A hire firm needs a tethered underwater ROV with lights, a camera, a scanning sonar and a grabber that grips and turns. Its customers inspect moorings, ship hulls and water intakes, in the sea and in reservoirs, and pick up small lost objects. Vehicles come back knocked and silted. Two technicians turn them round on the quay, so worn running parts must be renewable without opening a dry space, and the electronics must come out with the frame left whole.

The firm keeps its surface unit and 8 mm tether, which brings 300 V DC, an earth and one optical fibre to an M16 × 1.5 connector. The sonar head is 58 mm across and 104 mm high. Water reaches 30 °C, the deck 45 °C.

The maker machines metal and plastics and assembles in house. Its suppliers cast, mould, weld, print, cut sheet, make circuit boards and coat.

| Target | Value |
|---|---|
| Volume | 15 a year |
| Works cost, without sonar | €25,000; tooling €5,000 in all |
| Depth | 300 m, IP68 |
| Size with tools, without tether | at most 900 × 620 × 520 mm |
| Mass in air | 40 kg |
| Payload | 8 kg |
| Power at the vehicle | at most 2,050 W |
| Speed ahead | 2 knots |
| Holds station abeam | in 1 knot |
| Centre of picture clear | 80° up and 80° down |
| Light | 2,500 lm |
| Grabber | 80 mm round object, 70 N at the tips, any angle of turn |
| Lift | one strop, 2 g |
| Sideways haul on the tether | 470 N, briefly |

**Design reasoning**

Three limits shape this vehicle: 30 bar outside, 2,050 W down the tether, and a tooling budget that buys hardly any moulds. At 300 m the sea presses with 1,025 × 9.81 × 300 = 3.02 MPa.

**A frame that weighs nothing in water**

I compare an aluminium frame with polyethylene plates. The plates, decks, keel and acetal cradles come to roughly 10.7 kg. The same mass of aluminium would weigh 6.6 kg in water and need 8.6 litres more foam, another 2.1 kg. HDPE just floats, does not corrode and is routed from 15 mm sheet without tooling. Two side plates, 590 long, stand on their own feet; a floor and two decks tie them together. Polyethylene holds threads poorly, so the M6 frame screws pull on stainless barrel nuts.

HDPE creeps, so the lift gets its own steel: two 316 beams and a spine under the decks, laser-cut and welded. The lift eye stands over the centre of mass. Five foam floats above and the hull below them put the centre of mass an estimated 52 mm under that of buoyancy. That rights the vehicle with up to 47.7 × 9.81 × 0.052 = 24 N m, with no power.

**Four thrusters on 2,050 watts**

Two thrusters for surge, two for heave, one each side of the hull, and one for sway make five. At 9.5 A peak each from 48 V they would draw 2,280 W, over the limit before anything else runs. Four draw 1,824 W: two aft, and two canted 52° from upright, which give heave together and sway when opposed. The canted lines of thrust cross at z = 202, close to the centre of mass, so sway hardly rolls the vehicle.

Each motor gives 0.8 N m at 2,700 rpm, or 226 W. Momentum theory allows about 127 N from a ducted 120 mm propeller with its 44 mm hub; I count on 90 N. Two aft thrusters then give 180 N. At 2 knots a front of 0.56 × 0.45 m with a drag coefficient of 1 needs 137 N.

A rotating shaft seal at 30 bar would wear in silt and open the motor when changed. I use a magnetic coupling rated at 1.5 N m, against a motor peak of 1.2. The closed can between its rings is titanium, with a 1 mm wall: 3.02 × 28 / (2 × 1) = 42 MPa. The propeller runs outside it, on phenolic bushes and alumina. One screw frees it, so the wearing parts are renewed with the motor shut.

Nozzles and propellers come in two versions each. Four moulds would not fit €5,000, so they are printed in PA12 powder. That also lets hub, struts and mounting foot be one piece.

**One dry hull**

Two slim hulls of 110 mm look handy, but the main converter alone is 116 wide. One hull of 220 mm takes the electronics and the camera, and saves a second set of seals. The tube is 6061, turned from drawn stock and hard anodised. Its waist has a wall of 4.5 mm: hoop stress is 3.02 × 220 / 9 = 74 MPa. For collapse, 2.42E(t/D)^2.5 / [0.92(L/D − 0.45√(t/D))] over the full 295 mm, with D at mid-wall, gives 8.8 MPa, nearly three times the load. The 18 mm rear cap sees 1.24 × 3.02 × (101/18)² = 118 MPa if taken as solid. Its ports raise that locally, so a pressure test comes before any dive.

At full thrust, converter and drivers lose about 120 W. A 120 × 15 mm aluminium bridge leads it to the cap; over a mean path of 100 mm that costs 120 × 0.1 / (167 × 0.0018) = 40 K. There is no fan.

The camera tilts about the dome's centre. A 16 mm gearmotor and a 2:1 gear pair give 0.4 N m; a 0.1 kg camera and cradle, 20 mm off balance, need 0.02. Ball bearings carry it, and a pin in a slot stops it at ±92°. Floor and front deck are cut away ahead of it. The lamps sit 436 mm apart, well off the camera's axis, so that they light less of the silt close to the lens.

**The grabber**

The grabber is a sealed body 60 mm across, held low on the starboard side. A slip ring lets its wrist turn without end. Eight kilograms held 20 mm off the wrist's axis need 1.6 N m, and the seals' drag comes on top; the motor gives 2 rated and 4 peak. The same load at the jaws puts 78 × 329 / 138 = 186 N on the front bearing. The sea pushes the 20 mm spindle in with about 950 N, and a spring that keeps the bearings seated adds 260; an angular contact bearing takes both.

A gearmotor with an M6 lead screw pulls the push rod with 1,100 N. Each jaw gets half of that on a 20 mm lever: 11 N m, or 89 N at 124 mm, and about 80 N after friction. The screw locks itself, so the jaws hold without current. The jaws are laser-cut and milled 6061, with plastic bushes at their pivots and plastic blocks in their slots.

**Leads, assembly and the quay**

Nine connectors sit on the rear cap. Most leads run forward along the hull under ties, clear of the propellers. Isolated aluminium housings carry small zinc anodes.

The load frame is welded first, away from plastic. Thrusters go on the side plates; grabber, cradles and hull go on the floor; then sides, load frame, decks and floats close the frame. The electronics slide in last, from astern. For service, eight M4 screws and three jacking holes bring cap, tray and camera out with the frame whole.

**Against the brief**

Mass is missed. The vehicle displaces 47.1 litres and floats 0.6 kg light, so it weighs 47.1 × 1.025 − 0.6 = 47.7 kg. Without grabber, sonar and the nine trim weights it is about 40 kg. The weights are what payload replaces; leaving them out with the foam that bears them saves only about 6 kg, so I ask the buyer whether 40 kg may count without tools and weights. In fresh water one pair comes off.

Payload is met only for fitted instruments: with all weights off, the vehicle floats 4.7 kg of weight in water, which is 8 kg at up to 2.4 times the density of water. The jaws are sized to hold 8 kg lying on the lower jaw; by friction alone, at 0.3, they hold about 5 kg. Swimming, the vehicle carries only about 1.4 kg there within 15° of level. A heavier find hangs bow down, where friction holds only those 5 kg, and could drop on someone at the quay: it must come up on a recovery line of its own. That takes 350 m of 4 mm floating line with a running loop of stiff wire, which the grabber slips round the find before it lets go. Neither is in the model yet, and I ask the buyer whether 8 kg raised this way count as payload. A trial must show that the loop holds and that the line keeps clear of the propellers.

Size is met: about 790 × 560 × 468 mm, over jaw tips and beacon. The tether's M16 × 1.5 port and the 58 × 104 mm sonar are met as drawn. Power is to be tested: 40 A × 48 V at an assumed 94 % efficiency is 2,043 W, with almost nothing to spare, so the controller must cap the thrusters' joint current, which the model doesn't show yet. The 80° picture is met: its centre clears the floor's edge to 82° down and the dome's ring to 84° up, though a wide picture loses its edge sooner. The grabber meets its opening, passing 90 mm, and turns without end; 80 N at the tips is to be tested.

Depth, IP68 and the heat in 30 °C water and on a 45 °C deck are to be tested. Two knots is missed, since thrust falls with speed and the bow rises. The aft thrusters push below the middle of the drag: 100 N lifts the bow by about 15°, and full thrust by up to 28°. At 2 knots momentum theory leaves 76 % of the thrust, so 180 × 0.76 × cos 21° = 128 N ahead. Bow up, the front is 0.45 × cos 21° + 0.59 × sin 21° = 0.63 m high, and drags about 137 × 0.63 / 0.45 = 192 N. The aft thrusters must sit higher, in line with the drag: by 24 × sin 15° / 100 = 0.062 m, at z = 258. There the nozzles would clear the rear deck by 14 mm, but their feet would stand in windows of the side plates, and the connectors would end 10 mm below the rear load beam, under which their leads go aft, while a lead's bend takes 28 mm. Side plates, leads and righting moment have to be worked out anew for this. Level, 180 × 0.76 = 137 N only equals the vehicle's own drag, so the aft motors must also give at least a tenth more than 0.8 N m, plus what the tether's drag asks, and the test must show whether they stay cool. The model below has neither the height nor the torque yet; both must be settled before release. Station abeam is to be tested, and isn't shown yet: 1 knot needs about 36 N on the vehicle, and I expect 105 N of sway, but each metre of tether across the current adds 0.5 × 1,025 × 0.514² × 0.008 = 1.1 N. The 69 N left hold some 60 m, so the tether's run, or a weight that takes its drag, has to be worked out. Climbing gets only about 55 N, half of the dive thrust, because the jets strike the hull. Light is to be tested, at an expected 3,000 lm.

The 2 g lift is to be tested; the worst load beam sees about 129 MPa in bending where it is 25 mm high. Where it is halved over the spine, the 12.5 mm left would alone see four times that, beyond the steel's yield, so the welds there must be calculated before release. The 470 N haul is also to be tested. It puts 470 × 12.8 / 114 = 53 MPa in the spine's tail, behind the plate that bolts it to the rear deck, but I doubt floor and rear beam under a lasting pull above about 250 N, so it stays a short haul. The side plates also give under the canted thrusters, so those two lean on the hull through rubber bumpers, 1.7 mm clear at rest.

Service is met for the electronics, for the running parts of the thrusters and for the jaws' bushes and blocks. Behind closed cheeks the pin between jaws and push rod would come out only with the rod, and that opens the grabber's dry body. So each cheek of the fork has an M8 hole, and the 5 mm pin stands in line with both when the jaws are wide open. A drift sends it out, and bushes and blocks change with the rod in place; in use a set screw plugs each hole and keeps the pin in. Service is missed for the seals of wrist and push rod, whose change does open the dry body. For the seals I ask the buyer whether a spare grabber may go out meanwhile. Volume isn't shown: no process needs a long set-up, but the hours for 15 a year must be added up. Works cost and tooling are not costed, and must be before release; routed sheet, printed nozzles and propellers, a single hull and bought motors serve both.

design.py (build123d, millimetres) builds the pieces and their assembly, and ends with product, the parts list, where each made piece names the folder of its shop programs. Its other words: bodies: what moves as one, the first standing still; joins: how the copies of a body hold; joints: a tree, each at 0 in the pose drawn; stops: copies that meet at the end of a range; loops: pins that close a linkage; couples: gears, screws, belts and cables; cables: drawn only; order: each copy with the way it comes from, and how far; show: about six seconds of the product at work; yearly: how many are made in a year; spec: the ratings, loads, sizes and flows of such a product; drives: what moves each axis; tools: tool points with their payload. Part 1 of 4:

FILE: design.py
"""Observation ROV for 300 m: polyethylene frame, one pressure hull, four thrusters, tilting camera, two lamps and a two-function grabber."""

import math
from collections import namedtuple

from build123d import *


# x points forward, y to port. Corners are (x, y, radius); turned profiles are (diameter, z, chamfer).
X, Y, Z = Vector(1, 0, 0), Vector(0, 1, 0), Vector(0, 0, 1)
SIDES = (-1, 1)  # starboard, port
BASE = (Align.CENTER, Align.CENTER, Align.MIN)
PITCH = {2: 0.4, 2.5: 0.45, 3: 0.5, 4: 0.7, 5: 0.8, 6: 1}
CLEAR = {2: 2.4, 2.5: 2.9, 3: 3.4, 4: 4.5, 5: 5.5, 6: 6.6}
SUNK_M5 = (11, 6.5)  # counterbore for a cap screw on its washer
Drilling = namedtuple("Drilling", "at along d depth core pitch ream blind bore")


def plain(points, along, d, depth, bore=None, blind=False):
    """Drilled holes; bore is a counterbore's (diameter, depth)."""
    return [Drilling(Vector(p), along, d, depth, depth, 0, False, blind, bore) for p in points]


def reamed(points, along, d, depth):
    return [Drilling(Vector(p), along, d, depth, depth, 0, True, False, None) for p in points]


def tapped(points, along, d, depth, pitch=None, through=0):
    """Tapped holes: blind, with the core two pitches deeper, or with the core through a wall of that thickness."""
    pitch = pitch or PITCH[d]
    return [Drilling(Vector(p), along, d, depth, through or depth + 2 * pitch, pitch, False, not through, None) for p in points]


def polar(radius, angle, z=0):
    return Vector(radius * math.cos(math.radians(angle)), radius * math.sin(math.radians(angle)), z)


def circle(diameter, count, z=0, start=0):
    return [polar(diameter / 2, start + 360 * k / count, z) for k in range(count)]


def radial(kind, diameter, z, angles, *sizes, **more):
    """Holes of one kind that point at the axis."""
    return [h for a in angles for h in kind([polar(diameter / 2, a, z)], polar(-1, a), *sizes, **more)]


def box(x0, x1, y0, y1, r):
    return [(x0, y0, r), (x1, y0, r), (x1, y1, r), (x0, y1, r)]


def across(corners):
    """Half an outline on +y, completed on -y."""
    return corners + [(x, -y, r) for x, y, r in reversed(corners)]


def upright(corners):
    """Half an outline on +x, completed on -x."""
    return corners + [(-x, y, r) for x, y, r in reversed(corners)]


def seal_groove(d, bottom, z, width):
    """An O-ring groove in a turned profile that runs toward +z; a negative width where it runs back."""
    return [(d, z - width / 2), (bottom, z - width / 2), (bottom, z + width / 2), (d, z + width / 2)]


def far_end(profile, length):
    """The same run of a turned profile at a tube's other end."""
    return [(d, length - z, *chamfer_size) for d, z, *chamfer_size in profile]


def anode_hole(point, along):
    """For the screw of a small anode, whose seat is left bare in anodising."""
    return tapped([point], along, 4, 10)


# ---------------------------------------------------------------- frame
LENGTH, WIDTH, PLATE_TOP, PLATE = 590, 560, 385, 15
INSIDE = WIDTH / 2 - PLATE
EDGE_ROUND = 3
FLOOR_Z, DECK_Z = 45, 347
FLOOR_TOP, DECK_TOP = FLOOR_Z + PLATE, DECK_Z + PLATE
FLOOR_BOLTS, REAR_DECK_BOLTS, FRONT_DECK_BOLTS = (-257, 0, 257), (-263, -105), (71, 197)
BARREL_Y, BARREL_D, BARREL_L = INSIDE - 20, 10, 12
DOWEL_D, DOWEL_L, DOWEL_SEAT, FLOOR_DOWELS, DECK_DOWELS = 5, 16, 8, (-225, 225), (-235, 185)
SLEEVE_D, SLEEVE_HEAD, PAD_SINK, INSERT_D, INSERT_L, INSERT_PILOT = 7, (12, 1), 6.5, 8, 10, 7.1  # the pad screws tighten on steel: a headed sleeve in the plate, an insert in the nozzle's foot
AFT_PAD, CANTED_PAD, PAD_PITCH = (-184, 196), (-22, 245), (40, 21)
END = LENGTH / 2
SIDE_OUTLINE = [(-END, 0, 15), (END, 0, 20), (END, 74, 15), (117, 141, 48), (240, PLATE_TOP, 22), (56, PLATE_TOP, 15), (-22, 165, 52), (-100, PLATE_TOP, 15),
                (-END, PLATE_TOP, 22), (-END, 335, 20), (-252, 335, 12), (-252, 240, 16), (-END, 240, 25)]
SIDE_WINDOWS = [[(-244, 68, 35), (232, 68, 4.5), (135, 104, 60), (0, 208, 200), (-125, 173, 80), (-244, 173, 55)],
                [(-215, 243, 8), (-116, 243, 20), (-116, 341, 15), (-215, 341, 30)],
                [(26, 218, 12), (94, 187, 20), (165, 325, 35), (96, 362, 32)]]
SIDE_EYE, SIDE_EYE_D = (-255, 203), 42
PAD_SPOTS = [(i * PAD_PITCH[0] / 2, k * PAD_PITCH[1] / 2) for i in SIDES for k in SIDES]
FRAME_BOLTS = [(x, FLOOR_Z + PLATE / 2) for x in FLOOR_BOLTS] + [(x, DECK_Z + PLATE / 2) for x in REAR_DECK_BOLTS + FRONT_DECK_BOLTS]
FRAME_HOLES = plain([(x, z, PLATE) for x, z in FRAME_BOLTS], -Z, CLEAR[6], PLATE, bore=(13, 8))
PAD_HOLES = plain([(x + i, z + k, PLATE) for x, z in (AFT_PAD, CANTED_PAD) for i, k in PAD_SPOTS], -Z, SLEEVE_D + 0.2, PLATE, bore=(SLEEVE_HEAD[0] + 0.5, PAD_SINK))

STERN, BOW = -285, 288
KEEL_W, KEEL_H, KEEL_FRONT, KEEL_BOLTS = 65, 40, 186, (-240, -65, 140)
KEEL_HOLES = plain([(x, 0, -KEEL_H) for x in KEEL_BOLTS], Z, CLEAR[6], KEEL_H, bore=(13, 12))
# Trim: 47.7 kg with grabber and sonar on 47.1 litres, so 0.6 kg light in sea water and level within a degree, the centre of mass 52 under that of buoyancy.
# The two weights under the port side balance the grabber. For fresh water the foremost pair of side weights comes off, which leaves it level and 0.3 kg light.
# A payload takes the place of weights: with all off, the vehicle floats 4.7 kg of weight in water, and 6.5 without grabber and sonar.
WEIGHT, WEIGHT_Y = (65, 40, 25), 243
HUNG_WEIGHTS = [(-95, WEIGHT_Y), (200, WEIGHT_Y)]
STERN_STATIONS = [(-265, s * 70) for s in SIDES]  # on top of the floor, the port one spare for trimming
STERN_WEIGHTS = STERN_STATIONS[:1]
SIDE_WEIGHTS = [(-100 + 68 * k, s * 177) for k in (-1, 0, 1) for s in SIDES]  # on top of the floor
WEIGHT_HOLES = plain([(0, 0, 0)], -Z, CLEAR[6], WEIGHT[2])

HULL_Z, HULL_D, HULL_REAR, HULL_LENGTH = 205, 220, -200, 295
CRADLE_X, CRADLE_T, CRADLE_BOLT_Y, SHOULDER_Z, STRAP_BOLT_Y = (-145, 55), 20, 55, 165, 124
SEAT_R, STRAP_T, STRAP_GAP, STRAP_END = HULL_D / 2 - 1, 2, 0.5, 135
CRADLE_HALF = [(75, FLOOR_TOP, 0), (75, 106, 20), (STRAP_END, 148, 6), (STRAP_END, SHOULDER_Z, 0)]
CRADLE_FOOT_HOLES = tapped([(s * CRADLE_BOLT_Y, FLOOR_TOP, 0) for s in SIDES], Y, 6, 18)
CRADLE_STRAP_HOLES = tapped([(s * STRAP_BOLT_Y, SHOULDER_Z, 0) for s in SIDES], -Y, 6, 16)

GRABBER_Y, GRABBER_Z, GRABBER_D = -125, 98, 60
CLAMP_X, CLAMP_T, CLAMP_OD, CLAMP_BOLT, CLAMP_LUG, SLIT = (20, 270), 30, 80, 28, (12, 52), 2
CLAMP_FOOT = GRABBER_Z - FLOOR_TOP
CLAMP_OUTLINE = upright([(CLAMP_OD / 2 - 3, -CLAMP_FOOT, 2), (CLAMP_OD / 2 - 1, 0, 60), (CLAMP_OD / 2 - 3, 27, 22), (CLAMP_LUG[0], 37, 4.5), (*CLAMP_LUG, 2)])
CLAMP_FOOT_HOLES = tapped([(s * CLAMP_BOLT, -CLAMP_FOOT, 0) for s in SIDES], Y, 6, 15)
CLAMP_HOLES = plain([(-CLAMP_LUG[0], CLAMP_LUG[1] - 7, 0)], X, CLEAR[5], 2 * CLAMP_LUG[0])

FLOOR_OUTLINE = across([(STERN, INSIDE, 3), (BOW, INSIDE, 3), (BOW, 85, 12), (KEEL_FRONT, 85, 80)])
FLOOR_WINDOWS = [box(x0, x1, s * y0, s * y1, 20) for x0, x1, y0, y1 in ((-243, -170, 50, 155), (-120, -15, 50, 155), (90, 150, 135, 220)) for s in SIDES]
WEIGHT_COUNT = len(HUNG_WEIGHTS + STERN_WEIGHTS + SIDE_WEIGHTS)
CRADLE_BOLTS = [(x, s * CRADLE_BOLT_Y) for x in CRADLE_X for s in SIDES]
CLAMP_BOLTS = [(x, GRABBER_Y + s * CLAMP_BOLT) for x in CLAMP_X for s in SIDES]


def barrel_holes(xs):
    """Pockets that take the barrel nuts with a push, and whose floors set them level with their screws."""
    return plain([(x, s * BARREL_Y, PLATE) for x in xs for s in SIDES], -Z, BARREL_D, (PLATE + BARREL_L) / 2)


def edge_holes(xs, d=CLEAR[6], depth=29):
    return [h for x in xs for s in SIDES for h in plain([(x, s * INSIDE, PLATE / 2)], Y * -s, d, depth, blind=True)]


FLOOR_EDGE_HOLES = edge_holes(FLOOR_BOLTS) + edge_holes(FLOOR_DOWELS, DOWEL_D + 0.3, DOWEL_L - DOWEL_SEAT + 2)
FLOOR_HOLES = barrel_holes(FLOOR_BOLTS) + plain([(x, y, PLATE) for x, y in [(x, 0) for x in KEEL_BOLTS] + HUNG_WEIGHTS + STERN_STATIONS + SIDE_WEIGHTS + CRADLE_BOLTS + CLAMP_BOLTS], -Z, CLEAR[6], PLATE)

# Stainless load frame for a lift at 2 g: two beams under the decks, and a spine with the lift eye and the tether's eye
STEEL_T, BEAM_H, BEAM_END_H, BEAM_BEND, BEAM_REACH, TAB_W, TAB_TOP = 6, 25, 16, 12, 38, 24, 19
HALVING, TAB_START = STEEL_T + 0.4, BEAM_BEND + STEEL_T
BEAM_BELLY = [(50, -BEAM_H, 200), (220, -BEAM_END_H, 200)]
BEAM_X = (REAR_DECK_BOLTS[1] - BEAM_REACH, FRONT_DECK_BOLTS[0] + BEAM_REACH)
TAB_OUTLINE = [(TAB_START, -BEAM_END_H, 0), (BEAM_REACH + TAB_W / 2, -BEAM_END_H, 10), (BEAM_REACH + TAB_W / 2, TAB_TOP, 8), (BEAM_REACH - TAB_W / 2, TAB_TOP, 8), (BEAM_REACH - TAB_W / 2, 0, 3), (TAB_START, 0, 0)]
LIFT_EYE, LIFT_EYE_D, TETHER_EYE, TETHER_EYE_D = (-31, 36), 26, (-283, -BEAM_H / 2), 11  # the lift eye stands over the centre of mass
DECK_GAP = (-90, 56)  # the decks' facing edges, which take the tether's pull from the spine's shoulders
# A plate welded across the spine's tail, 13 ahead of the tether's eye, is bolted to the rear deck, which takes a pull from abeam into the side plates
TOW_X, TOW_PLATE, TOW_BOLTS = -258, (24, 104), (-42, -20, 20, 42)
TOW_OUTLINE = box(-TOW_PLATE[0] / 2, TOW_PLATE[0] / 2, -TOW_PLATE[1] / 2, TOW_PLATE[1] / 2, 6)
TOW_HOLES = plain([(0, y) for y in TOW_BOLTS], Z, CLEAR[5], STEEL_T)
SHOULDERS = (DECK_GAP[0] + 0.5, DECK_GAP[1] - 0.5)
SPINE_OUTLINE = [(-END, -BEAM_H, 12), (124, -BEAM_H, 5), (124, 0, 5), (SHOULDERS[1], 0, 0.5), (SHOULDERS[1], PLATE, 1), (44, PLATE, 4), (34, 0, 6), (LIFT_EYE[0] + 34, 0, 12), (LIFT_EYE[0] + 23, 62, 25),
                 (LIFT_EYE[0] - 23, 62, 25), (LIFT_EYE[0] - 31, PLATE, 8), (SHOULDERS[0], PLATE, 1), (SHOULDERS[0], 0, 0.5), (-END, 0, 12)]
# Dowels in each side plate: two enter the floor's edge, and the load frame's tabs and the decks are laid on the others until their screws are in
DOWELS = ([(x, FLOOR_Z + PLATE / 2) for x in FLOOR_DOWELS] + [(x, DECK_Z - DOWEL_D / 2) for x in DECK_DOWELS]
          + [(x, DECK_Z - BEAM_END_H - DOWEL_D / 2) for x in (REAR_DECK_BOLTS[1], FRONT_DECK_BOLTS[0])])
DOWEL_HOLES = plain(DOWELS, Z, DOWEL_D - 0.1, DOWEL_SEAT, blind=True)  # a drive fit in polyethylene

LAMP_Y, LAMP_Z, LAMP_PIVOT_X, BRACKET_BOLT = 218, 280, 222, 14
SONAR_AT, SONAR_D, SONAR_H, SONAR_PLATE_T = (337, 139), 58, 104, 4  # its bracket lies under the deck, inboard of the hand slot
SONAR_BOLTS, SONAR_SCREWS = [(-92, 0), (-58, 0)], [(0, s * 15) for s in SIDES]
SONAR_PLATE = across([(-104, 17, 10), (-36, 17, 20), (-18, 29, 20), (29, 29, 26)])
BEACON_AT, BEACON_D, BEACON_H = (125, -62), 28, 106

FLOAT_H, FLOAT_ROUND, FLOAT_OUT, FLOAT_SEAT = 88, 22, 258, 27
FRONT_FLOAT, FRONT_FLOAT_W = [(58, 0, 0), (208, 0, 0), (208, 26, 25), (180, FLOAT_H, 50), (58, FLOAT_H, 35)], 144
REAR_FLOAT, REAR_FLOAT_W = [(-280, 0, 0), (-103, 0, 0), (-103, FLOAT_H, 25), (-280, FLOAT_H, 65)], 256
CENTRE_FLOAT, CENTRE_FLOAT_W = [(-101, 0, 0), (149, 0, 0), (149, FLOAT_H, 30), (-101, FLOAT_H, 25)], 224  # between the front floats and the canted nozzles
STROP_WELL = box(LIFT_EYE[0] - 36, LIFT_EYE[0] + 36, -32, 32, 14)  # round the lift eye
FRONT_FLOAT_Y, REAR_FLOAT_Y = FLOAT_OUT - FRONT_FLOAT_W / 2, FLOAT_OUT - REAR_FLOAT_W / 2
FRONT_FLOAT_HOLES = plain([(130, s * 26, FLOAT_H) for s in SIDES], -Z, 7, FLOAT_H, bore=(20, FLOAT_SEAT))
REAR_FLOAT_HOLES = plain([(-185, s * 92, FLOAT_H) for s in SIDES], -Z, 7, FLOAT_H, bore=(20, FLOAT_SEAT))
CENTRE_FLOAT_HOLES = plain([(92, s * 30, FLOAT_H) for s in SIDES], -Z, 7, FLOAT_H, bore=(20, FLOAT_SEAT))
BEACON_WELL = plain([(*BEACON_AT, FLOAT_H)], -Z, BEACON_D + 2, FLOAT_H)
FRONT_FLOAT_BOLTS = [(h.at.X, s * FRONT_FLOAT_Y + h.at.Y) for s in SIDES for h in FRONT_FLOAT_HOLES] + [(h.at.X, h.at.Y) for h in CENTRE_FLOAT_HOLES]
REAR_FLOAT_BOLTS = [(h.at.X, s * REAR_FLOAT_Y + h.at.Y) for s in SIDES for h in REAR_FLOAT_HOLES]

TAB_Y, DECK_BOW = INSIDE - STEEL_T, 298
REAR_DECK_OUTLINE = across([(-280, INSIDE, 3), (-130, INSIDE, 10), (-120, TAB_Y, 10), (DECK_GAP[0], TAB_Y, 3)])
SCALLOP_AT, SCALLOP_R = (100, 200), 200  # room for the canted nozzles
REAR_DECK_WINDOWS = [box(-230, -122, s * 58, s * 202, 20) for s in SIDES]  # under the floats
FRONT_DECK_OUTLINE = across([(DECK_GAP[1], TAB_Y, 3), (86, TAB_Y, 10), (96, INSIDE, 10), (DECK_BOW, INSIDE, 25), (DECK_BOW, 118, 35), (150, 118, 110)])
HAND_SLOTS = [box(254, 278, s * 160, s * 248, 11) for s in SIDES]
DECK_TOW_HOLES = plain([(TOW_X, y, PLATE) for y in TOW_BOLTS], -Z, CLEAR[5], PLATE, bore=SUNK_M5)
REAR_DECK_HOLES = barrel_holes(REAR_DECK_BOLTS) + plain([(x, y, PLATE) for x, y in REAR_FLOAT_BOLTS], -Z, CLEAR[6], PLATE) + DECK_TOW_HOLES
DECK_LAMP_HOLES = plain([(LAMP_PIVOT_X, s * LAMP_Y + k * BRACKET_BOLT, PLATE) for s in SIDES for k in SIDES], -Z, CLEAR[5], PLATE, bore=SUNK_M5)
DECK_SONAR_HOLES = plain([(SONAR_AT[0] + x, SONAR_AT[1] + y, PLATE) for x, y in SONAR_BOLTS], -Z, CLEAR[5], PLATE, bore=SUNK_M5)
FRONT_DECK_HOLES = barrel_holes(FRONT_DECK_BOLTS) + plain([(x, y, PLATE) for x, y in FRONT_FLOAT_BOLTS + [BEACON_AT]], -Z, CLEAR[6], PLATE) + DECK_LAMP_HOLES + DECK_SONAR_HOLES

# ---------------------------------------------------------------- pressure hull
HULL_BORE, HULL_SEAT, HULL_SPIGOT, SPIGOT_L, FLANGE_T, HULL_PCD, HULL_SCREWS = 198, 200, 199.9, 24, 18, 210, 8
HULL_SEALS, HULL_GROOVE_D, HULL_GROOVE_W = (8, 16), 194.4, 4.8  # O-rings 190 x 3.5 lie in them stretched by 2 %
HULL_MOUTH = [(202.4, 0), (HULL_SEAT, 3.5), (HULL_SEAT, 26), (HULL_BORE, 28)]  # with a lead-in of 19 degrees for the O-rings
HULL_WAIST = (211, 68, 236)  # diameter, from and to: bored thin between the ends
HULL_TUBE = [(HULL_D, 0, 0.5), *[p for x in CRADLE_X for p in seal_groove(HULL_D, 2 * SEAT_R, x - HULL_REAR, CRADLE_T + 0.4)], (HULL_D, HULL_LENGTH, 0.5),
             *far_end(HULL_MOUTH, HULL_LENGTH), *seal_groove(HULL_BORE, HULL_WAIST[0], sum(HULL_WAIST[1:]) / 2, HULL_WAIST[1] - HULL_WAIST[2]), *HULL_MOUTH[::-1]]
HULL_TUBE_HOLES = tapped(circle(HULL_PCD, HULL_SCREWS, 0, 22.5), Z, 4, 14) + tapped(circle(HULL_PCD, HULL_SCREWS, HULL_LENGTH, 22.5), -Z, 4, 14)
REAR_CAP = [(0, -FLANGE_T), (HULL_D, -FLANGE_T, 1), (HULL_D, 0, 0.5), (HULL_SPIGOT, 0), *[p for z in HULL_SEALS for p in seal_groove(HULL_SPIGOT, HULL_GROOVE_D, z, HULL_GROOVE_W)],
            (HULL_SPIGOT, SPIGOT_L, 1), (180, SPIGOT_L, 1), (180, 0), (0, 0)]
PORTS = [polar(70, 6 + 24 * k, -FLANGE_T) for k in range(8)]
TETHER_PORT, SENSOR_PORT, VACUUM_PORT = (0, 25, -FLANGE_T), (-26, -78, -FLANGE_T), (26, -78, -FLANGE_T)
CAP_BOLT_HOLES = plain(circle(HULL_PCD, HULL_SCREWS, -FLANGE_T, 22.5), Z, CLEAR[4], FLANGE_T)
# Three M5 screws in each flange jack it off the tube against the O-rings' grip
CAP_JACK_HOLES, NOSE_JACK_HOLES = (tapped(circle(HULL_PCD, 3, z, 90), Z, 5, FLANGE_T, through=FLANGE_T) for z in (-FLANGE_T, 0))
CAP_PORT_HOLES = tapped([*PORTS, SENSOR_PORT, VACUUM_PORT], Z, 12, FLANGE_T, 1.5, FLANGE_T) + tapped([TETHER_PORT], Z, 16, FLANGE_T, 1.5, FLANGE_T)
CAP_ANODE_HOLES = tapped([(s * 38, -5, -FLANGE_T) for s in SIDES], Z, 6, 10)
EARTH_HOLES = tapped([(28, 22, 0)], -Z, 4, 8)  # left bare in anodising, like the seats of the heat bridge and of the hull screws' serrated washers
TRAY_Y, TRAY_T, TRAY_W, TRAY_L = -20, 3, 148, 308
BRIDGE_SCREWS = [(y, 14) for y in (-50, -17, 17, 50)]  # across the tray and above it
CAP_BRIDGE_HOLES = tapped([(y, TRAY_Y + z, 0) for y, z in BRIDGE_SCREWS], -Z, 5, 10)
DOME_SEAT, DOME_D, DOME_WALL, DOME_FLANGE, DOME_PCD, RING_D, RING_T = 67, 112, 6, 128, 138, 148, 11
NOSE_CONE = [(184, -SPIGOT_L, 1), (HULL_SPIGOT, -SPIGOT_L, 1), *[p for z in HULL_SEALS[::-1] for p in seal_groove(HULL_SPIGOT, HULL_GROOVE_D, -z, HULL_GROOVE_W)], (HULL_SPIGOT, 0), (HULL_D + 2, 0, 0.5),
             (HULL_D + 2, FLANGE_T, 1.5), (200, FLANGE_T), (170, 55), (RING_D, 59), (RING_D, DOME_SEAT, 0.5), (DOME_D - 2 * DOME_WALL, DOME_SEAT, 0.5), (DOME_D - 2 * DOME_WALL, 49, 1), (155, 49), (184, 13)]
DOME_GROOVE = (106, 3.4, 1.9)  # inner diameter, width and depth, for an O-ring 106 x 2.5
NOSE_BOLT_HOLES = plain(circle(HULL_PCD, HULL_SCREWS, 0, 22.5), Z, CLEAR[4], FLANGE_T)
NOSE_RING_HOLES = tapped(circle(DOME_PCD, 6, DOME_SEAT), -Z, 4, 11)
DOME_RING = [(DOME_FLANGE + 0.3, 0, 0.5), (RING_D, 0, 0.5), (RING_D, RING_T, 1), (DOME_D + 1, RING_T, 1), (DOME_D + 1, DOME_WALL), (DOME_FLANGE + 0.3, DOME_WALL)]
DOME_RING_HOLES = plain(circle(DOME_PCD, 6, RING_T), -Z, CLEAR[4], RING_T)
HULL_FRONT = HULL_REAR + HULL_LENGTH
CAMERA_X = HULL_FRONT + DOME_SEAT + DOME_WALL

# Electronics, measured along the tray from the rear cap
TRAY_REAR, UPSTAND_W, UPSTAND_H = 14, 76, 36
# The heat bridge, on heat paste, leads the 120 W that converter and drivers lose at full thrust into the cap: they stay about 45 K above the sea.
BRIDGE_L, BRIDGE_W, BRIDGE_T, BRIDGE_FOOT = 197, 120, 15, (12, 25)
BRIDGE_UNDER = -TRAY_T - BRIDGE_T
BRIDGE_OUTLINE = [(0, BRIDGE_UNDER, 0), (BRIDGE_L, BRIDGE_UNDER, 0), (BRIDGE_L, -TRAY_T, 0), (BRIDGE_FOOT[0], -TRAY_T, 0), (*BRIDGE_FOOT, 0), (0, BRIDGE_FOOT[1], 0)]
# Two runners, longer than the tube's waist, slide on its bore with 0.5 of play and keep the tray off the sealing face.
RUNNER_T, RUNNER_H, RUNNER_RAIL, RUNNER_POSTS, RUNNER_POST_W, RUNNER_TIP = 12, 42, 12, (36, 128, 225), 16, (244, 268)
RUNNER_Y = (TRAY_W - RUNNER_T) / 2
RUNNER_BAYS = [p for a, b in zip(RUNNER_POSTS, RUNNER_POSTS[1:]) for p in (
    (a + RUNNER_POST_W / 2, 0, 0), (a + RUNNER_POST_W / 2, RUNNER_RAIL - RUNNER_H, 6), (b - RUNNER_POST_W / 2, RUNNER_RAIL - RUNNER_H, 6), (b - RUNNER_POST_W / 2, 0, 0))]
RUNNER_OUTLINE = [(RUNNER_POSTS[0] - RUNNER_POST_W / 2, -RUNNER_H, 4), (RUNNER_POSTS[0] - RUNNER_POST_W / 2, 0, 0), *RUNNER_BAYS, (RUNNER_POSTS[-1] + RUNNER_POST_W / 2, 0, 0),
                  (RUNNER_TIP[1], RUNNER_RAIL - RUNNER_H, 2), (RUNNER_TIP[0], -RUNNER_H, 15)]
RUNNER_HOLES = tapped([(x, 0, 0) for x in RUNNER_POSTS], -Y, 4, 15)
BOARD_T, STANDOFF_L = 1.6, 12
POWER_BOARD, POWER_AT, POWER_PITCH = (80, 90), 75, (70, 80)
CONTROL_BOARD, CONTROL_AT, CONTROL_PITCH = (80, 100), 250, (70, 90)
CONVERTER, CONVERTER_AT, CONVERTER_PITCH = (110, 116, 32), (82, 0), (96, 104)
DRIVER, DRIVER_AT, DRIVER_PITCH = (50, 30, 18), [(171, y) for y in (-53, -20, 20, 53)], 40
BRAKE_AT = (165, 0)  # the shunt regulator, under the bridge, has the size of a driver
MULTIPLEXER, MULTIPLEXER_AT, LOW_CONVERTER, LOW_CONVERTER_AT, MODULE_PITCH = (70, 56, 18), (250, -32), (62, 44, 16), (250, 32), 50
COMPASS, COMPASS_AT, COMPASS_PITCH = (30, 16, 10), (265, 61), 22


def corners_of(at, pitch):
    return [(at[0] + i * pitch[0] / 2, at[1] + k * pitch[1] / 2) for i in SIDES for k in SIDES]


def pair(at, pitch):
    return [(at[0] + s * pitch / 2, at[1]) for s in SIDES]


STANDOFFS = corners_of((POWER_AT, 0), POWER_PITCH) + corners_of((CONTROL_AT, 0), CONTROL_PITCH)
SCREWS_FROM_ABOVE, SCREWS_FROM_BELOW = pair(MULTIPLEXER_AT, MODULE_PITCH) + pair(LOW_CONVERTER_AT, MODULE_PITCH), pair(COMPASS_AT, COMPASS_PITCH)
CONVERTER_SCREWS, DRIVER_SCREWS = corners_of(CONVERTER_AT, CONVERTER_PITCH) + pair(BRAKE_AT, DRIVER_PITCH), [p for a in DRIVER_AT for p in pair(a, DRIVER_PITCH)]
TRAY_SCREWS, RUNNER_SCREWS = [(30, s * 30) for s in SIDES], [(x, s * RUNNER_Y) for s in SIDES for x in RUNNER_POSTS]
WIRE_WAYS, WIRE_WAY_D, STANDOFF_D = [(204, 18 * k) for k in range(-2, 3)], 10, 4.2
TRAY_HOLES = [(p, d) for d, spots in ((STANDOFF_D, STANDOFFS), (CLEAR[3], SCREWS_FROM_ABOVE + SCREWS_FROM_BELOW + CONVERTER_SCREWS + DRIVER_SCREWS),
                                      (CLEAR[4], TRAY_SCREWS + RUNNER_SCREWS), (WIRE_WAY_D, WIRE_WAYS)) for p in spots]
BRIDGE_HOLES = plain([(x, y, BRIDGE_UNDER) for x, y in CONVERTER_SCREWS + DRIVER_SCREWS], Z, CLEAR[3], BRIDGE_T)
BRIDGE_TRAY_HOLES = tapped([(x, y, -TRAY_T) for x, y in TRAY_SCREWS], -Z, 4, 9)
BRIDGE_FOOT_HOLES = plain([(0, y, z) for y, z in BRIDGE_SCREWS], X, CLEAR[5], BRIDGE_FOOT[0])
POWER_INLET, POWER_OUTLETS = (-22, 0), [(22, 15 * (k - 2.5)) for k in range(6)]
CONTROL_PLUGS = {"supply": (-20, 43), "compass": (-2, 44), "link": (-13, -44), "leak": (5, -44), "depth": (18, -44), "tilt": (34, -16), "camera": (34, 7),
                 "grabber": (-34, -28), "starboard lamp": (-34, -12), "drivers": (-34, 1), "sonar": (-34, 15), "port lamp": (-34, 28)}

# Camera tilt, about the dome's centre
MODULE, GEAR_TEETH, PINION_TEETH, GEAR_W, BACKLASH, GEAR_HUB = 1, 48, 24, 5, 0.1, (18, 12)
GEAR_CENTRES = MODULE * (GEAR_TEETH + PINION_TEETH) / 2
BLOCK_Y, BLOCK_T, BLOCK_H, BLOCK_L = 22, 8, 24, CAMERA_X - HULL_REAR - TRAY_L
TILT_BEARING, TILT_SHAFT_D, TILT_MOTOR_SHAFT_D, TILT_MOTOR_PITCH = (5, 11, 5), 5, 3, 11
TIGHT = 0.01  # an N7 seat for a small bearing's outer ring
BLOCK_OUTLINE = across([(-BLOCK_L, BLOCK_H / 2, 0), (12, BLOCK_H / 2, 11)])
BLOCK_MOTOR_HOLES = plain([(-GEAR_CENTRES, s * TILT_MOTOR_PITCH / 2, BLOCK_T) for s in SIDES], -Z, CLEAR[2], BLOCK_T, bore=(4.4, 3))
BLOCK_HOLES = plain([(0, 0, 0)], Z, 8.5, BLOCK_T) + plain([(-GEAR_CENTRES, 0, 0)], Z, 6, BLOCK_T)
BLOCK_FOOT_HOLES = tapped([(-BLOCK_L, s * 6, BLOCK_T / 2) for s in SIDES], X, 3, 8)
# A pin in the cradle runs in a curved slot of the pillow block. The tilt finds its zero against the slot's end, where the encoder stops counting.
# The bridge limits the motor to 0.10 A, which is 0.6 N m at the camera and 70 N on the pin.
TILT_STOP, STOP_R, STOP_PIN, STOP_SEAT, STOP_SLOT = 92, 8.8, (3, 8), 3.5, (3.5, 3)
STOP_SWEEP = TILT_STOP - math.degrees((STOP_SLOT[0] - STOP_PIN[0]) / 2 / STOP_R)
UPSTAND_BOLTS = [(s * (BLOCK_Y + BLOCK_T / 2), h.at.Y - TRAY_Y) for s in SIDES for h in BLOCK_FOOT_HOLES]
CAMERA_W, CAMERA_BACK, CRADLE_BACK, CHEEK_IN, CHEEK_OUT, CHEEK_FRONT, CAMERA_CRADLE_H = 29, -14, -18, 15, 20, 7, 28
CAMERA_CRADLE = across([(CRADLE_BACK, CHEEK_OUT, 2), (CHEEK_FRONT, CHEEK_OUT, 1), (CHEEK_FRONT, CHEEK_IN, 0), (CAMERA_BACK, CHEEK_IN, 3.2)])
CAMERA_HOLES = plain([(CRADLE_BACK, 0, s * 10) for s in SIDES], X, CLEAR[2], CAMERA_BACK - CRADLE_BACK)
CAMERA_CRADLE_HOLES = (CAMERA_HOLES + plain([(CRADLE_BACK, 0, 0)], X, 8, CAMERA_BACK - CRADLE_BACK) + reamed([(0, CHEEK_OUT, 0)], -Y, TILT_SHAFT_D, 2 * CHEEK_OUT)
                       + reamed([(-STOP_R, CHEEK_OUT, 0)], -Y, STOP_PIN[0], CHEEK_OUT - CHEEK_IN + 0.5))
GEAR_Y = BLOCK_Y + BLOCK_T + 1
# The stub, from CHEEK_IN to CHEEK_OUT, is knurled
TILT_SHAFT = [(0, CHEEK_IN), (TILT_SHAFT_D + 0.02, CHEEK_IN, 0.4), (TILT_SHAFT_D + 0.02, CHEEK_OUT), (6.6, CHEEK_OUT), (6.6, BLOCK_Y), (TILT_SHAFT_D, BLOCK_Y), (TILT_SHAFT_D, GEAR_Y + GEAR_HUB[1], 0.4), (0, GEAR_Y + GEAR_HUB[1])]
HUB_SCREW_Z, SHAFT_FLAT = 8.5, 0.5
GEAR_SET_HOLES = radial(tapped, GEAR_HUB[0], HUB_SCREW_Z, [0], 3, 8, through=8)


def gear_blank(teeth, bore):
    tip = MODULE * (teeth + 2)
    return [(bore, 0, 0.3), (tip, 0), (tip, GEAR_W), (GEAR_HUB[0], GEAR_W), (GEAR_HUB[0], GEAR_HUB[1], 0.5), (bore, GEAR_HUB[1], 0.3)]


TILT_GEAR, TILT_PINION = gear_blank(GEAR_TEETH, TILT_SHAFT_D + 0.03), gear_blank(PINION_TEETH, TILT_MOTOR_SHAFT_D + 0.03)

# ---------------------------------------------------------------- thrusters: z runs from the nozzle's rim to the motor's nose
# The canted pair's lines of thrust cross at the height of the centre of mass, so that sway does not roll the vehicle.
AFT_Y, CANT, CANTED_RIM = 187, 52, (234, PLATE_TOP)
# A scoop under each flank of the centre float clears a canted thruster's stream
SCOOP_R, SCOOP_START, SCOOP_L = 85, 80, 72
SCOOPS = [Pos(CANTED_PAD[0], s * CANTED_RIM[0], CANTED_RIM[1] - DECK_TOP) * Rot(-s * CANT, 0, 0) * Pos(0, 0, -SCOOP_START) for s in SIDES]
POD_D, POD_BORE, POD_REAR, POD_NOSE, POD_SCREW_Z, POD_SCREWS = 60, 52, 72, 173, 78, (45, 135, 225, 315)
POD_ENTRY, POD_RAMP = 53.4, (80.2, 82.2)  # wider than the O-ring, which meets the bore only beyond the screw holes
THRUSTER_BEARING, REAR_BEARING_Z, NOSE_BEARING_Z = (8, 16, 5), 88, 146
NOSE_SEAT = NOSE_BEARING_Z + THRUSTER_BEARING[2] + 0.5  # the nose bearing floats
STACK, MAGNETS, AXLE, POD_SEAL_Z, CAN_END = (104, 136), (36, 60), (10.5, 32), 85.5, 90
ROTOR_D = 32  # the rated 0.8 N m is 15.5 kPa in the air gap
# The nose is a terminal box. The stator's wires come into it straight through the wire way as the stator goes in; the connector is screwed in once the nozzle is on,
# its wires are spliced to the stator's outside the box and folded into it, and the lid shuts it
TERMINAL_BOX_D, TERMINAL_FLOOR, POD_WAY_D, POD_WAY_R, POD_WAY_ANGLE = 38, 155, 8, 14.5, 120
NOSE_RELIEF, DRIFT_HOLE = (13.5, NOSE_SEAT + 1.5), 4  # a drift through that hole pushes the rotor out
THRUSTER_HOUSING = [(POD_ENTRY, POD_REAR, 0.5), (POD_D, POD_REAR, 0.3), (POD_D, POD_NOSE, 0.5), (TERMINAL_BOX_D, POD_NOSE, 0.3), (TERMINAL_BOX_D, TERMINAL_FLOOR), (DRIFT_HOLE, TERMINAL_FLOOR),
                    (DRIFT_HOLE, NOSE_RELIEF[1]), NOSE_RELIEF, (NOSE_RELIEF[0], NOSE_SEAT), (16, NOSE_SEAT),
                    (16, NOSE_BEARING_Z, 0.4), (POD_BORE - 2.5, NOSE_BEARING_Z), (POD_BORE - 2.5, STACK[1]), (POD_BORE, STACK[1]), (POD_BORE, POD_RAMP[1]), (POD_ENTRY, POD_RAMP[0])]
POD_FLATS, POD_FLAT_Z, POD_PORT_Z = 54, 142, 162
LID_T, LID_SPIGOT, LID_PCD, LID_GROOVE = 4, (TERMINAL_BOX_D - 0.1, 2), 53, (41, 2.7, 1.5)  # the groove is for an O-ring 41 x 2
# As the side plate gives, a canted thruster leans on the hull by a rubber bumper, which is bonded into a recess of its lid with polyurethane adhesive
BUMPER_D, BUMPER_T, BUMPER_SINK = 30, 8, 1.5
BUMPER_SEAT_D, BUMPER_Z = BUMPER_D + 0.3, LID_T - BUMPER_SINK
POD_LID = [(0, -LID_SPIGOT[1]), (LID_SPIGOT[0], -LID_SPIGOT[1], 0.5), (LID_SPIGOT[0], 0), (POD_D, 0, 0.3), (POD_D, LID_T, 0.5), (BUMPER_SEAT_D, LID_T, 0.3), (BUMPER_SEAT_D, BUMPER_Z), (0, BUMPER_Z)]
LID_HOLES = plain(circle(LID_PCD, 4, LID_T, 45), -Z, CLEAR[3], LID_T)
POD_LID_HOLES = tapped(circle(LID_PCD, 4, POD_NOSE, 45), -Z, 3, 8)
POD_WAY_HOLES = plain([polar(POD_WAY_R, POD_WAY_ANGLE, TERMINAL_FLOOR)], -Z, POD_WAY_D, TERMINAL_FLOOR - NOSE_BEARING_Z)
POD_PORT_HOLES = tapped([(POD_FLATS / 2, 0, POD_PORT_Z)], -X, 12, 10, 1.5, 10)
POD_ANODE_HOLES = anode_hole((-POD_FLATS / 2, 0, (NOSE_BEARING_Z + TERMINAL_FLOOR) / 2), X)
POD_SIDE_HOLES = radial(plain, POD_D, POD_SCREW_Z, POD_SCREWS, CLEAR[3], 5) + POD_PORT_HOLES + POD_ANODE_HOLES
# The propeller runs on alumina, and nowhere on the can: its screw clamps a sleeve and two thrust washers on the axle, and a ring on the can's land steadies the hub's mouth.
# The magnet ring lies between these bearings, which may wear by 0.6 before it meets the can
AXLE_D, JOURNAL_D, THRUST_WASHER, STEADY_RING, STEADY_Z = 8, 12, (24, 2), (30, 34, 6), MAGNETS[1] + 1
AXLE_STACK = AXLE[0] - 0.5  # the outer thrust washer stands proud of the axle's end
JOURNAL = (AXLE_STACK + THRUST_WASHER[1], AXLE[1] - THRUST_WASHER[1])
CAN_NECK, CAN_SPIGOT, CAN_D, CAN_BORE, CAN_LAND, CAN_FLANGE = POD_ENTRY - 0.1, POD_BORE - 0.05, 28, 26, STEADY_RING[0] - 0.05, STEADY_Z + STEADY_RING[2]
BARRIER_CAN = [(0, AXLE[0]), (AXLE_D - 0.04, AXLE[0], 0.3), (AXLE_D - 0.04, AXLE[1]), (CAN_D, AXLE[1], 0.8), (CAN_D, STEADY_Z), (CAN_LAND, STEADY_Z, 0.4), (CAN_LAND, CAN_FLANGE), (POD_D, CAN_FLANGE, 1),
               (POD_D, POD_REAR, 0.3), (CAN_NECK, POD_REAR), (CAN_NECK, POD_RAMP[0]), (CAN_SPIGOT, POD_RAMP[1] - 0.2), *seal_groove(CAN_SPIGOT, 48.8, POD_SEAL_Z, 2.7), (CAN_SPIGOT, CAN_END, 0.8),
               (CAN_BORE, CAN_END, 0.5), (CAN_BORE, AXLE[1] + 3), (0, AXLE[1] + 3)]
CAN_HOLES = radial(tapped, CAN_NECK, POD_SCREW_Z, POD_SCREWS, 3, 6) + tapped([(0, 0, AXLE[0])], Z, 4, 11)
BEARING_PLATE = [(13.5, CAN_END - 8, 0.3), (CAN_BORE - 0.04, CAN_END - 8, 0.6), (CAN_BORE - 0.04, CAN_END), (36, CAN_END, 0.3), (36, REAR_BEARING_Z + 5, 0.3), (16 - TIGHT, REAR_BEARING_Z + 5, 0.4), (16 - TIGHT, REAR_BEARING_Z), (13.5, REAR_BEARING_Z)]
MOTOR_SHAFT = [(0, MAGNETS[0]), (6.96, MAGNETS[0], 0.4), (6.96, MAGNETS[1]), (8, MAGNETS[1], 0.3), (8, REAR_BEARING_Z + 5), (9.96, REAR_BEARING_Z + 5, 0.3), (9.96, STACK[1]), (12, STACK[1]), (12, STACK[1] + 4), (10, STACK[1] + 5),
               (10, NOSE_BEARING_Z), (8, NOSE_BEARING_Z), (8, NOSE_BEARING_Z + 5.5, 0.4), (0, NOSE_BEARING_Z + 5.5)]
BUSH_BORE, BUSH_D, BUSH_L, BUSH_FLANGE, HUB_FLOOR, HUB_REAR = JOURNAL_D + 0.1, 16, 6.5, 1.8, JOURNAL[1] - 2, JOURNAL[0] + 2  # a bush from each end of the hub: their flanges take the thrust, ahead and astern
BUSH_FLANGE_D, BUSH_GROOVE = THRUST_WASHER[0], (2, 0.8)  # two grooves across the flange bring water to it and let silt out
PROPELLER_BUSH = [(BUSH_BORE, -BUSH_L, 0.3), (BUSH_D + 0.06, -BUSH_L, 0.4), (BUSH_D + 0.06, 0), (BUSH_FLANGE_D, 0), (BUSH_FLANGE_D, BUSH_FLANGE), (BUSH_BORE, BUSH_FLANGE, 0.3)]
STEADY_BORE, STEADY_D, STEADY_L, FLUTE_D = STEADY_RING[1] + 0.15, 39, 5, 4  # bonded on a mandrel, in line with the other two
STEADY_BUSH = [(STEADY_BORE, 0), (STEADY_D, 0), (STEADY_D, STEADY_L), (STEADY_BORE, STEADY_L, 0.4)]
STEADY_FLUTES = circle(STEADY_BORE + 2 * BUSH_GROOVE[1] - FLUTE_D, 6)
PROPELLER_D, PROPELLER_PITCH, BLADES, BLADE_Z = 120, 85, 4, 34
BLADE_ROWS = [(13, 24, 5), (30, 33, 4), (46, 43, 3), (62, 48, 2.2)]  # radius, chord, thickness
PROPELLER_HUB = [(BUSH_D / 2, HUB_REAR, 0), (13.5, HUB_REAR, 2), (22, 26, 20), (22, STEADY_Z + STEADY_L, 1), (STEADY_D / 2 + 0.15, STEADY_Z + STEADY_L, 0), (STEADY_D / 2 + 0.15, STEADY_Z, 0),
                 (19.15, STEADY_Z, 0), (19.15, MAGNETS[0], 0), (15.5, MAGNETS[0], 0), (15.5, HUB_FLOOR, 0), (BUSH_D / 2, HUB_FLOOR, 0)]
HUB_FLUSH_HOLES = radial(plain, 44, HUB_FLOOR + 3, range(0, 360, 360 // BLADES), 4, 7.5)  # they pump water through the hub
# Each nozzle carries its motor on four slim struts, and stands on the side plate by a foot that lies wholly outside its mouth.
NOZZLE_MOUTH_R, NOZZLE_R, NOZZLE_L = 68, 75, 74
NOZZLE_FOIL = [(69, 0, 2), (NOZZLE_R, 0, 2), (NOZZLE_R, NOZZLE_L, 3), (NOZZLE_MOUTH_R, NOZZLE_L, 3), (61.5, 54, 40), (61.5, 20, 60)]
NOZZLE_HUB_D, NOZZLE_HUB_ENDS = 68, (68, 100)
NOZZLE_HUB = [(POD_D + 0.4, NOZZLE_HUB_ENDS[0], 0.5), (NOZZLE_HUB_D, NOZZLE_HUB_ENDS[0], 1), (NOZZLE_HUB_D, POD_SCREW_Z + 5), (POD_D + 4, NOZZLE_HUB_ENDS[1]), (POD_D + 0.4, NOZZLE_HUB_ENDS[1])]
STRUTS, STRUT_T, STRUT_ROWS = 4, 5, [(31, 70, 97), (70, 57, 73)]  # radius, from and to
NOZZLE_HOLES = radial(plain, NOZZLE_HUB_D, POD_SCREW_Z, POD_SCREWS, CLEAR[3], 5)
AFT_SOLE = Vector(INSIDE - AFT_Y, 0, END + AFT_PAD[0])
AFT_FOOT = upright([(26, 24, 10), (42, 56, 10), (42, 80, 10), (22, 120, 20), (22, AFT_SOLE.Z + 29, 12)])
AFT_PAD_HOLES = plain([AFT_SOLE + (0, k, i) for i, k in PAD_SPOTS], -X, INSERT_PILOT, INSERT_L + 3)
CANTED_SOLE, SOLE_OUT, SOLE_DOWN = (v.rotate(Axis.Y, CANT) for v in (Vector(INSIDE - CANTED_RIM[0], 0, CANTED_RIM[1] - CANTED_PAD[1]), X, Z))
CANTED_FOOT_W, FOOT_TOE_T = 58, 18
FOOT_TOE, FOOT_HEEL = CANTED_SOLE + SOLE_DOWN * 20, CANTED_SOLE - SOLE_DOWN * 74
CANTED_FOOT = [(p.X, p.Z, r) for p, r in ((FOOT_HEEL, 0), (FOOT_TOE, 1), (FOOT_TOE - SOLE_OUT * FOOT_TOE_T, 8))] + [(FOOT_HEEL.X, NOZZLE_L - 5, 0)]
CANTED_PAD_HOLES = plain([CANTED_SOLE + Y * i + SOLE_DOWN * k for i, k in PAD_SPOTS], -SOLE_OUT, INSERT_PILOT, INSERT_L + 3)

# ---------------------------------------------------------------- lamps
LAMP_D, LAMP_L, LAMP_PIVOT, LAMP_FLATS, LAMP_FLAT_L, LAMP_PCD, BEZEL_T = 56, 62, 26, 52, 44, 48, 8
GLASS_D, GLASS_T, LED_Z, LED_BOARD_D, LED_PITCH, HEAT_PAD_T, HEAT_PAD_BORE = 40, 6, 50.5, 29, 22, 0.5, 9
LAMP_BODY = [(0, 0), (LAMP_D, 0, 2), (LAMP_D, LAMP_L, 0.5), (GLASS_D + 0.2, LAMP_L, 0.4), (GLASS_D + 0.2, LAMP_L - GLASS_T), (30, LAMP_L - GLASS_T), (30, LED_Z), (0, LED_Z)]
LAMP_GROOVE = (33, 2.1, 1.15)  # for an O-ring 33 x 1.5
LAMP_BEZEL_HOLES = tapped(circle(LAMP_PCD, 4, LAMP_L, 45), -Z, 3, 9)
LAMP_BOARD_HOLES = tapped(circle(LED_PITCH, 2, LED_Z), -Z, 2, 6)
LAMP_PORT_HOLES = tapped([(0, 0, 0)], Z, 10, 12, 1, LED_Z)
LAMP_ANODE_HOLES = anode_hole((0, -18, 0), Z)
LAMP_PIVOT_HOLES = radial(tapped, LAMP_FLATS, LAMP_PIVOT, (0, 180), 6, 12)
BEZEL = [(32, 0, 0.3), (LAMP_D, 0, 0.5), (LAMP_D, BEZEL_T, 1), (40, BEZEL_T), (32, 3)]
BEZEL_HOLES = plain(circle(LAMP_PCD, 4, BEZEL_T, 45), -Z, CLEAR[3], BEZEL_T, bore=(6, 3))
BRACKET_T, BRACKET_W, BRACKET_TOE, BRACKET_DROP = 3, 30, 3, DECK_Z - LAMP_Z

# ---------------------------------------------------------------- grabber: z runs forward
TUBE_L, TUBE_BORE, PLUG_D, PLUG_L, PLUG_SCREW, PLUG_SEAL, PLUG_SCREWS = 170, 50, 49.95, 20, 5.5, 15.5, (30, 150, 270)
TUBE_ENTRY, TUBE_RAMP = 51.6, (9, 11.5)  # wider than the O-ring, which meets the bore only beyond the screw holes
PLUG_NECK = TUBE_ENTRY - 0.1
GRABBER_REAR, BULKHEAD_T, END_CAP_T, NOSE_L = -56, 16, 12, 29
BULKHEAD_X = GRABBER_REAR + TUBE_L
NOSE_X = BULKHEAD_X + BULKHEAD_T + TUBE_L
TUBE_WAIST = (55, 26, TUBE_L - 26)  # diameter, from and to: bored thin between the ends
TUBE_MOUTH = [(TUBE_ENTRY, 0, 0.5), (TUBE_ENTRY, TUBE_RAMP[0]), (TUBE_BORE, TUBE_RAMP[1]), (TUBE_BORE, PLUG_L + 2), (TUBE_BORE - 1, PLUG_L + 3)]
GRABBER_TUBE = [(GRABBER_D, 0, 0.4), (GRABBER_D, TUBE_L, 0.4), *far_end(TUBE_MOUTH, TUBE_L), *seal_groove(TUBE_BORE - 1, TUBE_WAIST[0], TUBE_L / 2, TUBE_WAIST[1] - TUBE_WAIST[2]), *TUBE_MOUTH[::-1]]
GRABBER_TUBE_HOLES = [h for z in (PLUG_SCREW, TUBE_L - PLUG_SCREW) for h in radial(plain, GRABBER_D, z, PLUG_SCREWS, CLEAR[4], 6)]


def plug(z, way):
    """The spigot that closes a grabber tube, from a shoulder at z, with its groove for an O-ring 46 x 2.5. Shoulders are left bare, so that one anode guards the whole body."""
    points = [(GRABBER_D, z, 0.4), (PLUG_NECK, z), (PLUG_NECK, z + way * TUBE_RAMP[0]), (PLUG_D, z + way * (TUBE_RAMP[1] - 0.2)),
              *seal_groove(PLUG_D, 46, z + way * PLUG_SEAL, way * 3.4), (PLUG_D, z + way * PLUG_L, 0.8)]
    return points[::way]


def plug_holes(z, way):
    return [h._replace(core=9.5) for h in radial(tapped, PLUG_NECK, z + way * PLUG_SCREW, PLUG_SCREWS, 4, 7)]


GRABBER_CAP = [(0, -END_CAP_T), (GRABBER_D, -END_CAP_T, 2), *plug(0, 1), (22, PLUG_L, 0.5), (22, 3), (0, 3)]
GRABBER_ANODE_HOLES = anode_hole((0, -20, -END_CAP_T), Z)
GRABBER_CAP_HOLES = plug_holes(0, 1) + tapped([(0, 0, -END_CAP_T)], Z, 12, END_CAP_T + 3, 1.5, END_CAP_T + 3) + GRABBER_ANODE_HOLES
# The wrist runs in two bearings 138 apart: 8 kg at the jaws puts 190 N on the front one. The sea's 940 N on the spindle goes through the carrier and the tail bearing to a shoulder in the bulkhead.
# With the jaw head off, nose and tube draw off forward, and the spindle with its carrier pulls out of the drive hub.
WRIST_BEARING, TAIL_BEARING = (25, 37, 7), (12, 28, 8)
# A wave spring ahead of the front bearing's sliding outer ring presses both bearings home with 260 N; 8 kg at the jaws pulls them apart with 110 N at most.
WAVE_SPRING, WAVE_SPRING_WAVES, WAVE_SPRING_FREE, WAVE_SPRING_FITTED = (31.5, 36.6, 1.2), 4, 3.4, 2
# The slip ring rides on the carrier's tail. Two posts in its flange's notches only keep it from turning.
SLIP_RING_PCD, SLIP_RING_GAP, SLIP_POST, SLIP_NOTCH = 39, 8, (3.2, 5, 12), 5.6
BULKHEAD_FACE, MOTOR_WALL, MOTOR_PILOT, CHAMBER_D, WRIST_MOTOR_PCD = BULKHEAD_T + PLUG_L, (-10, -4), 14, 25, 20
TAIL_SHOULDER = BULKHEAD_FACE - TAIL_BEARING[2]
GRABBER_BULKHEAD = [(29, -PLUG_L, 0.5), *plug(0, -1), *plug(BULKHEAD_T, 1), (TAIL_BEARING[1] - TIGHT, BULKHEAD_FACE, 0.4), (TAIL_BEARING[1] - TIGHT, TAIL_SHOULDER), (CHAMBER_D, TAIL_SHOULDER),
                    (CHAMBER_D, MOTOR_WALL[1]), (MOTOR_PILOT, MOTOR_WALL[1]), (MOTOR_PILOT, MOTOR_WALL[0], 0.3), (29, MOTOR_WALL[0])]
WRIST_MOTOR_HOLES = plain(circle(WRIST_MOTOR_PCD, 4, MOTOR_WALL[0], 45), Z, CLEAR[2.5], MOTOR_WALL[1] - MOTOR_WALL[0])
SLIP_RING_HOLES = tapped(circle(SLIP_RING_PCD, 2, BULKHEAD_FACE), -Z, 3, 9)
BULKHEAD_WAY = (0, 18.5, BULKHEAD_FACE)
BULKHEAD_HOLES = plug_holes(0, -1) + plug_holes(BULKHEAD_T, 1) + WRIST_MOTOR_HOLES + SLIP_RING_HOLES + plain([BULKHEAD_WAY], -Z, 5, BULKHEAD_FACE + PLUG_L)
# The carrier's tang floats in the slot of a hub on the wrist motor's shaft, which so takes torque only
WRIST_MOTOR_SHAFT_D, DRIVE_HUB_D, DRIVE_HUB_ENDS, TANG_T, TANG_L = 6, 13.5, (-2, 25), 4.5, 9
HUB_SLOT, HUB_SET_SCREW = TANG_T + 0.15, (4, 4)
DRIVE_HUB = [(WRIST_MOTOR_SHAFT_D + 0.03, DRIVE_HUB_ENDS[0], 0.3), (DRIVE_HUB_D, DRIVE_HUB_ENDS[0], 0.5), (DRIVE_HUB_D, DRIVE_HUB_ENDS[1], 0.5), (WRIST_MOTOR_SHAFT_D + 0.03, DRIVE_HUB_ENDS[1])]
DRIVE_HUB_HOLES = tapped([(0, DRIVE_HUB_D / 2, z) for z in (2, 8)], -Y, HUB_SET_SCREW[0], 5, through=5)
# The wrist's pieces are measured from the nose's shoulder
WRIST_SEALS, SPINDLE_D, SEAL_LAND_BORE, SPINDLE_END_D = (12, 21), 20, 20.3, 19  # journal, seal land and end step down, so that neither bearing nor O-rings pass over what would harm them
WRIST_JOURNAL, WRIST_SEAT = WRIST_BEARING[2] + 0.5 - PLUG_L, WRIST_BEARING[2] + WAVE_SPRING_FITTED - PLUG_L
GRABBER_NOSE = [(WRIST_BEARING[1] + 0.02, -PLUG_L, 0.5), *plug(0, -1), (GRABBER_D, NOSE_L, 1), (SEAL_LAND_BORE, NOSE_L, 0.3), *[p for z in WRIST_SEALS[::-1] for p in seal_groove(SEAL_LAND_BORE, 23.4, z, -2.7)],
                (SEAL_LAND_BORE, WRIST_SEAT, 0.5), (WRIST_BEARING[1] + 0.02, WRIST_SEAT)]
SPINDLE_REAR, SPINDLE_END, WRIST_FLANGE_D, WRIST_PCD, ROD_D = -28, 50, 47, 40, 10
HEAD_REAR, HEAD_SCREW_Z = NOSE_L + 1, 42
WRIST_SPINDLE = [(ROD_D, SPINDLE_REAR, 0.5), (WRIST_FLANGE_D, SPINDLE_REAR, 0.5), (WRIST_FLANGE_D, SPINDLE_REAR + 6, 0.5), (28, SPINDLE_REAR + 6), (28, -PLUG_L), (WRIST_BEARING[0], -PLUG_L),
                 (WRIST_BEARING[0], WRIST_JOURNAL, 0.5), (SPINDLE_D, WRIST_JOURNAL), (SPINDLE_D, NOSE_L - 3), (SPINDLE_END_D, NOSE_L), (SPINDLE_END_D, SPINDLE_END, 0.5), (ROD_D, SPINDLE_END, 0.8)]
DOG, DOG_SEAT, HEAD_SCREWS = (4, 3), 2.4, (90, 270)  # two dog-point screws key the jaw head to the spindle
SPINDLE_HOLES = tapped(circle(WRIST_PCD, 4, SPINDLE_REAR, 45), Z, 3, 6, through=6) + radial(plain, SPINDLE_END_D, HEAD_SCREW_Z, HEAD_SCREWS, DOG[0] + 0.1, DOG_SEAT, blind=True)
JAW_MOTOR_D, JAW_MOTOR_FLANGE, TAIL_D, CUP_REAR, CUP_D = 28, 3, 15, -102, 34
CARRIER_FACE, TAIL_SEAT, CUP_BORE = SPINDLE_REAR - JAW_MOTOR_FLANGE, PLUG_L - TUBE_L, JAW_MOTOR_D + 0.05  # the jaw motor centres the carrier on the spindle
TAIL_REAR = TAIL_SEAT - TAIL_BEARING[2] - 2 - TANG_L
MOTOR_CARRIER = [(0, TAIL_REAR), (TAIL_BEARING[0] - 0.02, TAIL_REAR, 0.5), (TAIL_BEARING[0] - 0.02, TAIL_SEAT), (TAIL_D, TAIL_SEAT, 0.3), (TAIL_D, CUP_REAR), (CUP_D, CUP_REAR, 1), (CUP_D, CARRIER_FACE - 4),
                 (WRIST_FLANGE_D, CARRIER_FACE - 4, 0.5), (WRIST_FLANGE_D, CARRIER_FACE, 0.3), (CUP_BORE, CARRIER_FACE, 0.5), (CUP_BORE, CUP_REAR + 5), (0, CUP_REAR + 5)]
CARRIER_BOLT_HOLES = plain(circle(WRIST_PCD, 4, CARRIER_FACE, 45), -Z, CLEAR[3], 4)
CARRIER_WAY = radial(plain, CUP_D, CUP_REAR + 8, [90], 4, 6)
HEAD_D, HEAD_FRONT, HEAD_FLATS, HEAD_STEP, HEAD_BORE, FORK_FLOOR, JAW_T, PIVOT_Z, PIVOT_Y, PIVOT_D = 72, 110, 40, 56, 16, 53, 12, 71, 20, 6
FORK_W = JAW_T + 0.2
JAW_HEAD = [(SPINDLE_END_D + 0.04, HEAD_REAR, 0.5), (GRABBER_D, HEAD_REAR, 0.5), (GRABBER_D, HEAD_REAR + 20), (HEAD_D, HEAD_STEP + 4), (HEAD_D, HEAD_FRONT, 4), (0, HEAD_FRONT), (0, HEAD_STEP), (HEAD_BORE, HEAD_STEP),
            (HEAD_BORE, SPINDLE_END), (SPINDLE_END_D + 0.04, SPINDLE_END)]
HEAD_PIVOT_HOLES = reamed([(-HEAD_FLATS / 2, s * PIVOT_Y, PIVOT_Z) for s in SIDES], X, PIVOT_D, HEAD_FLATS)
HEAD_SET_HOLES = radial(tapped, GRABBER_D, HEAD_SCREW_Z, HEAD_SCREWS, 6, 22, through=22)
HEAD_ANODE_HOLES = anode_hole((-HEAD_FLATS / 2, -21, 97), X)
HEAD_FLUSH_HOLES = plain([(-HEAD_FLATS / 2, 0, HEAD_STEP + 4)], X, 4, HEAD_FLATS)
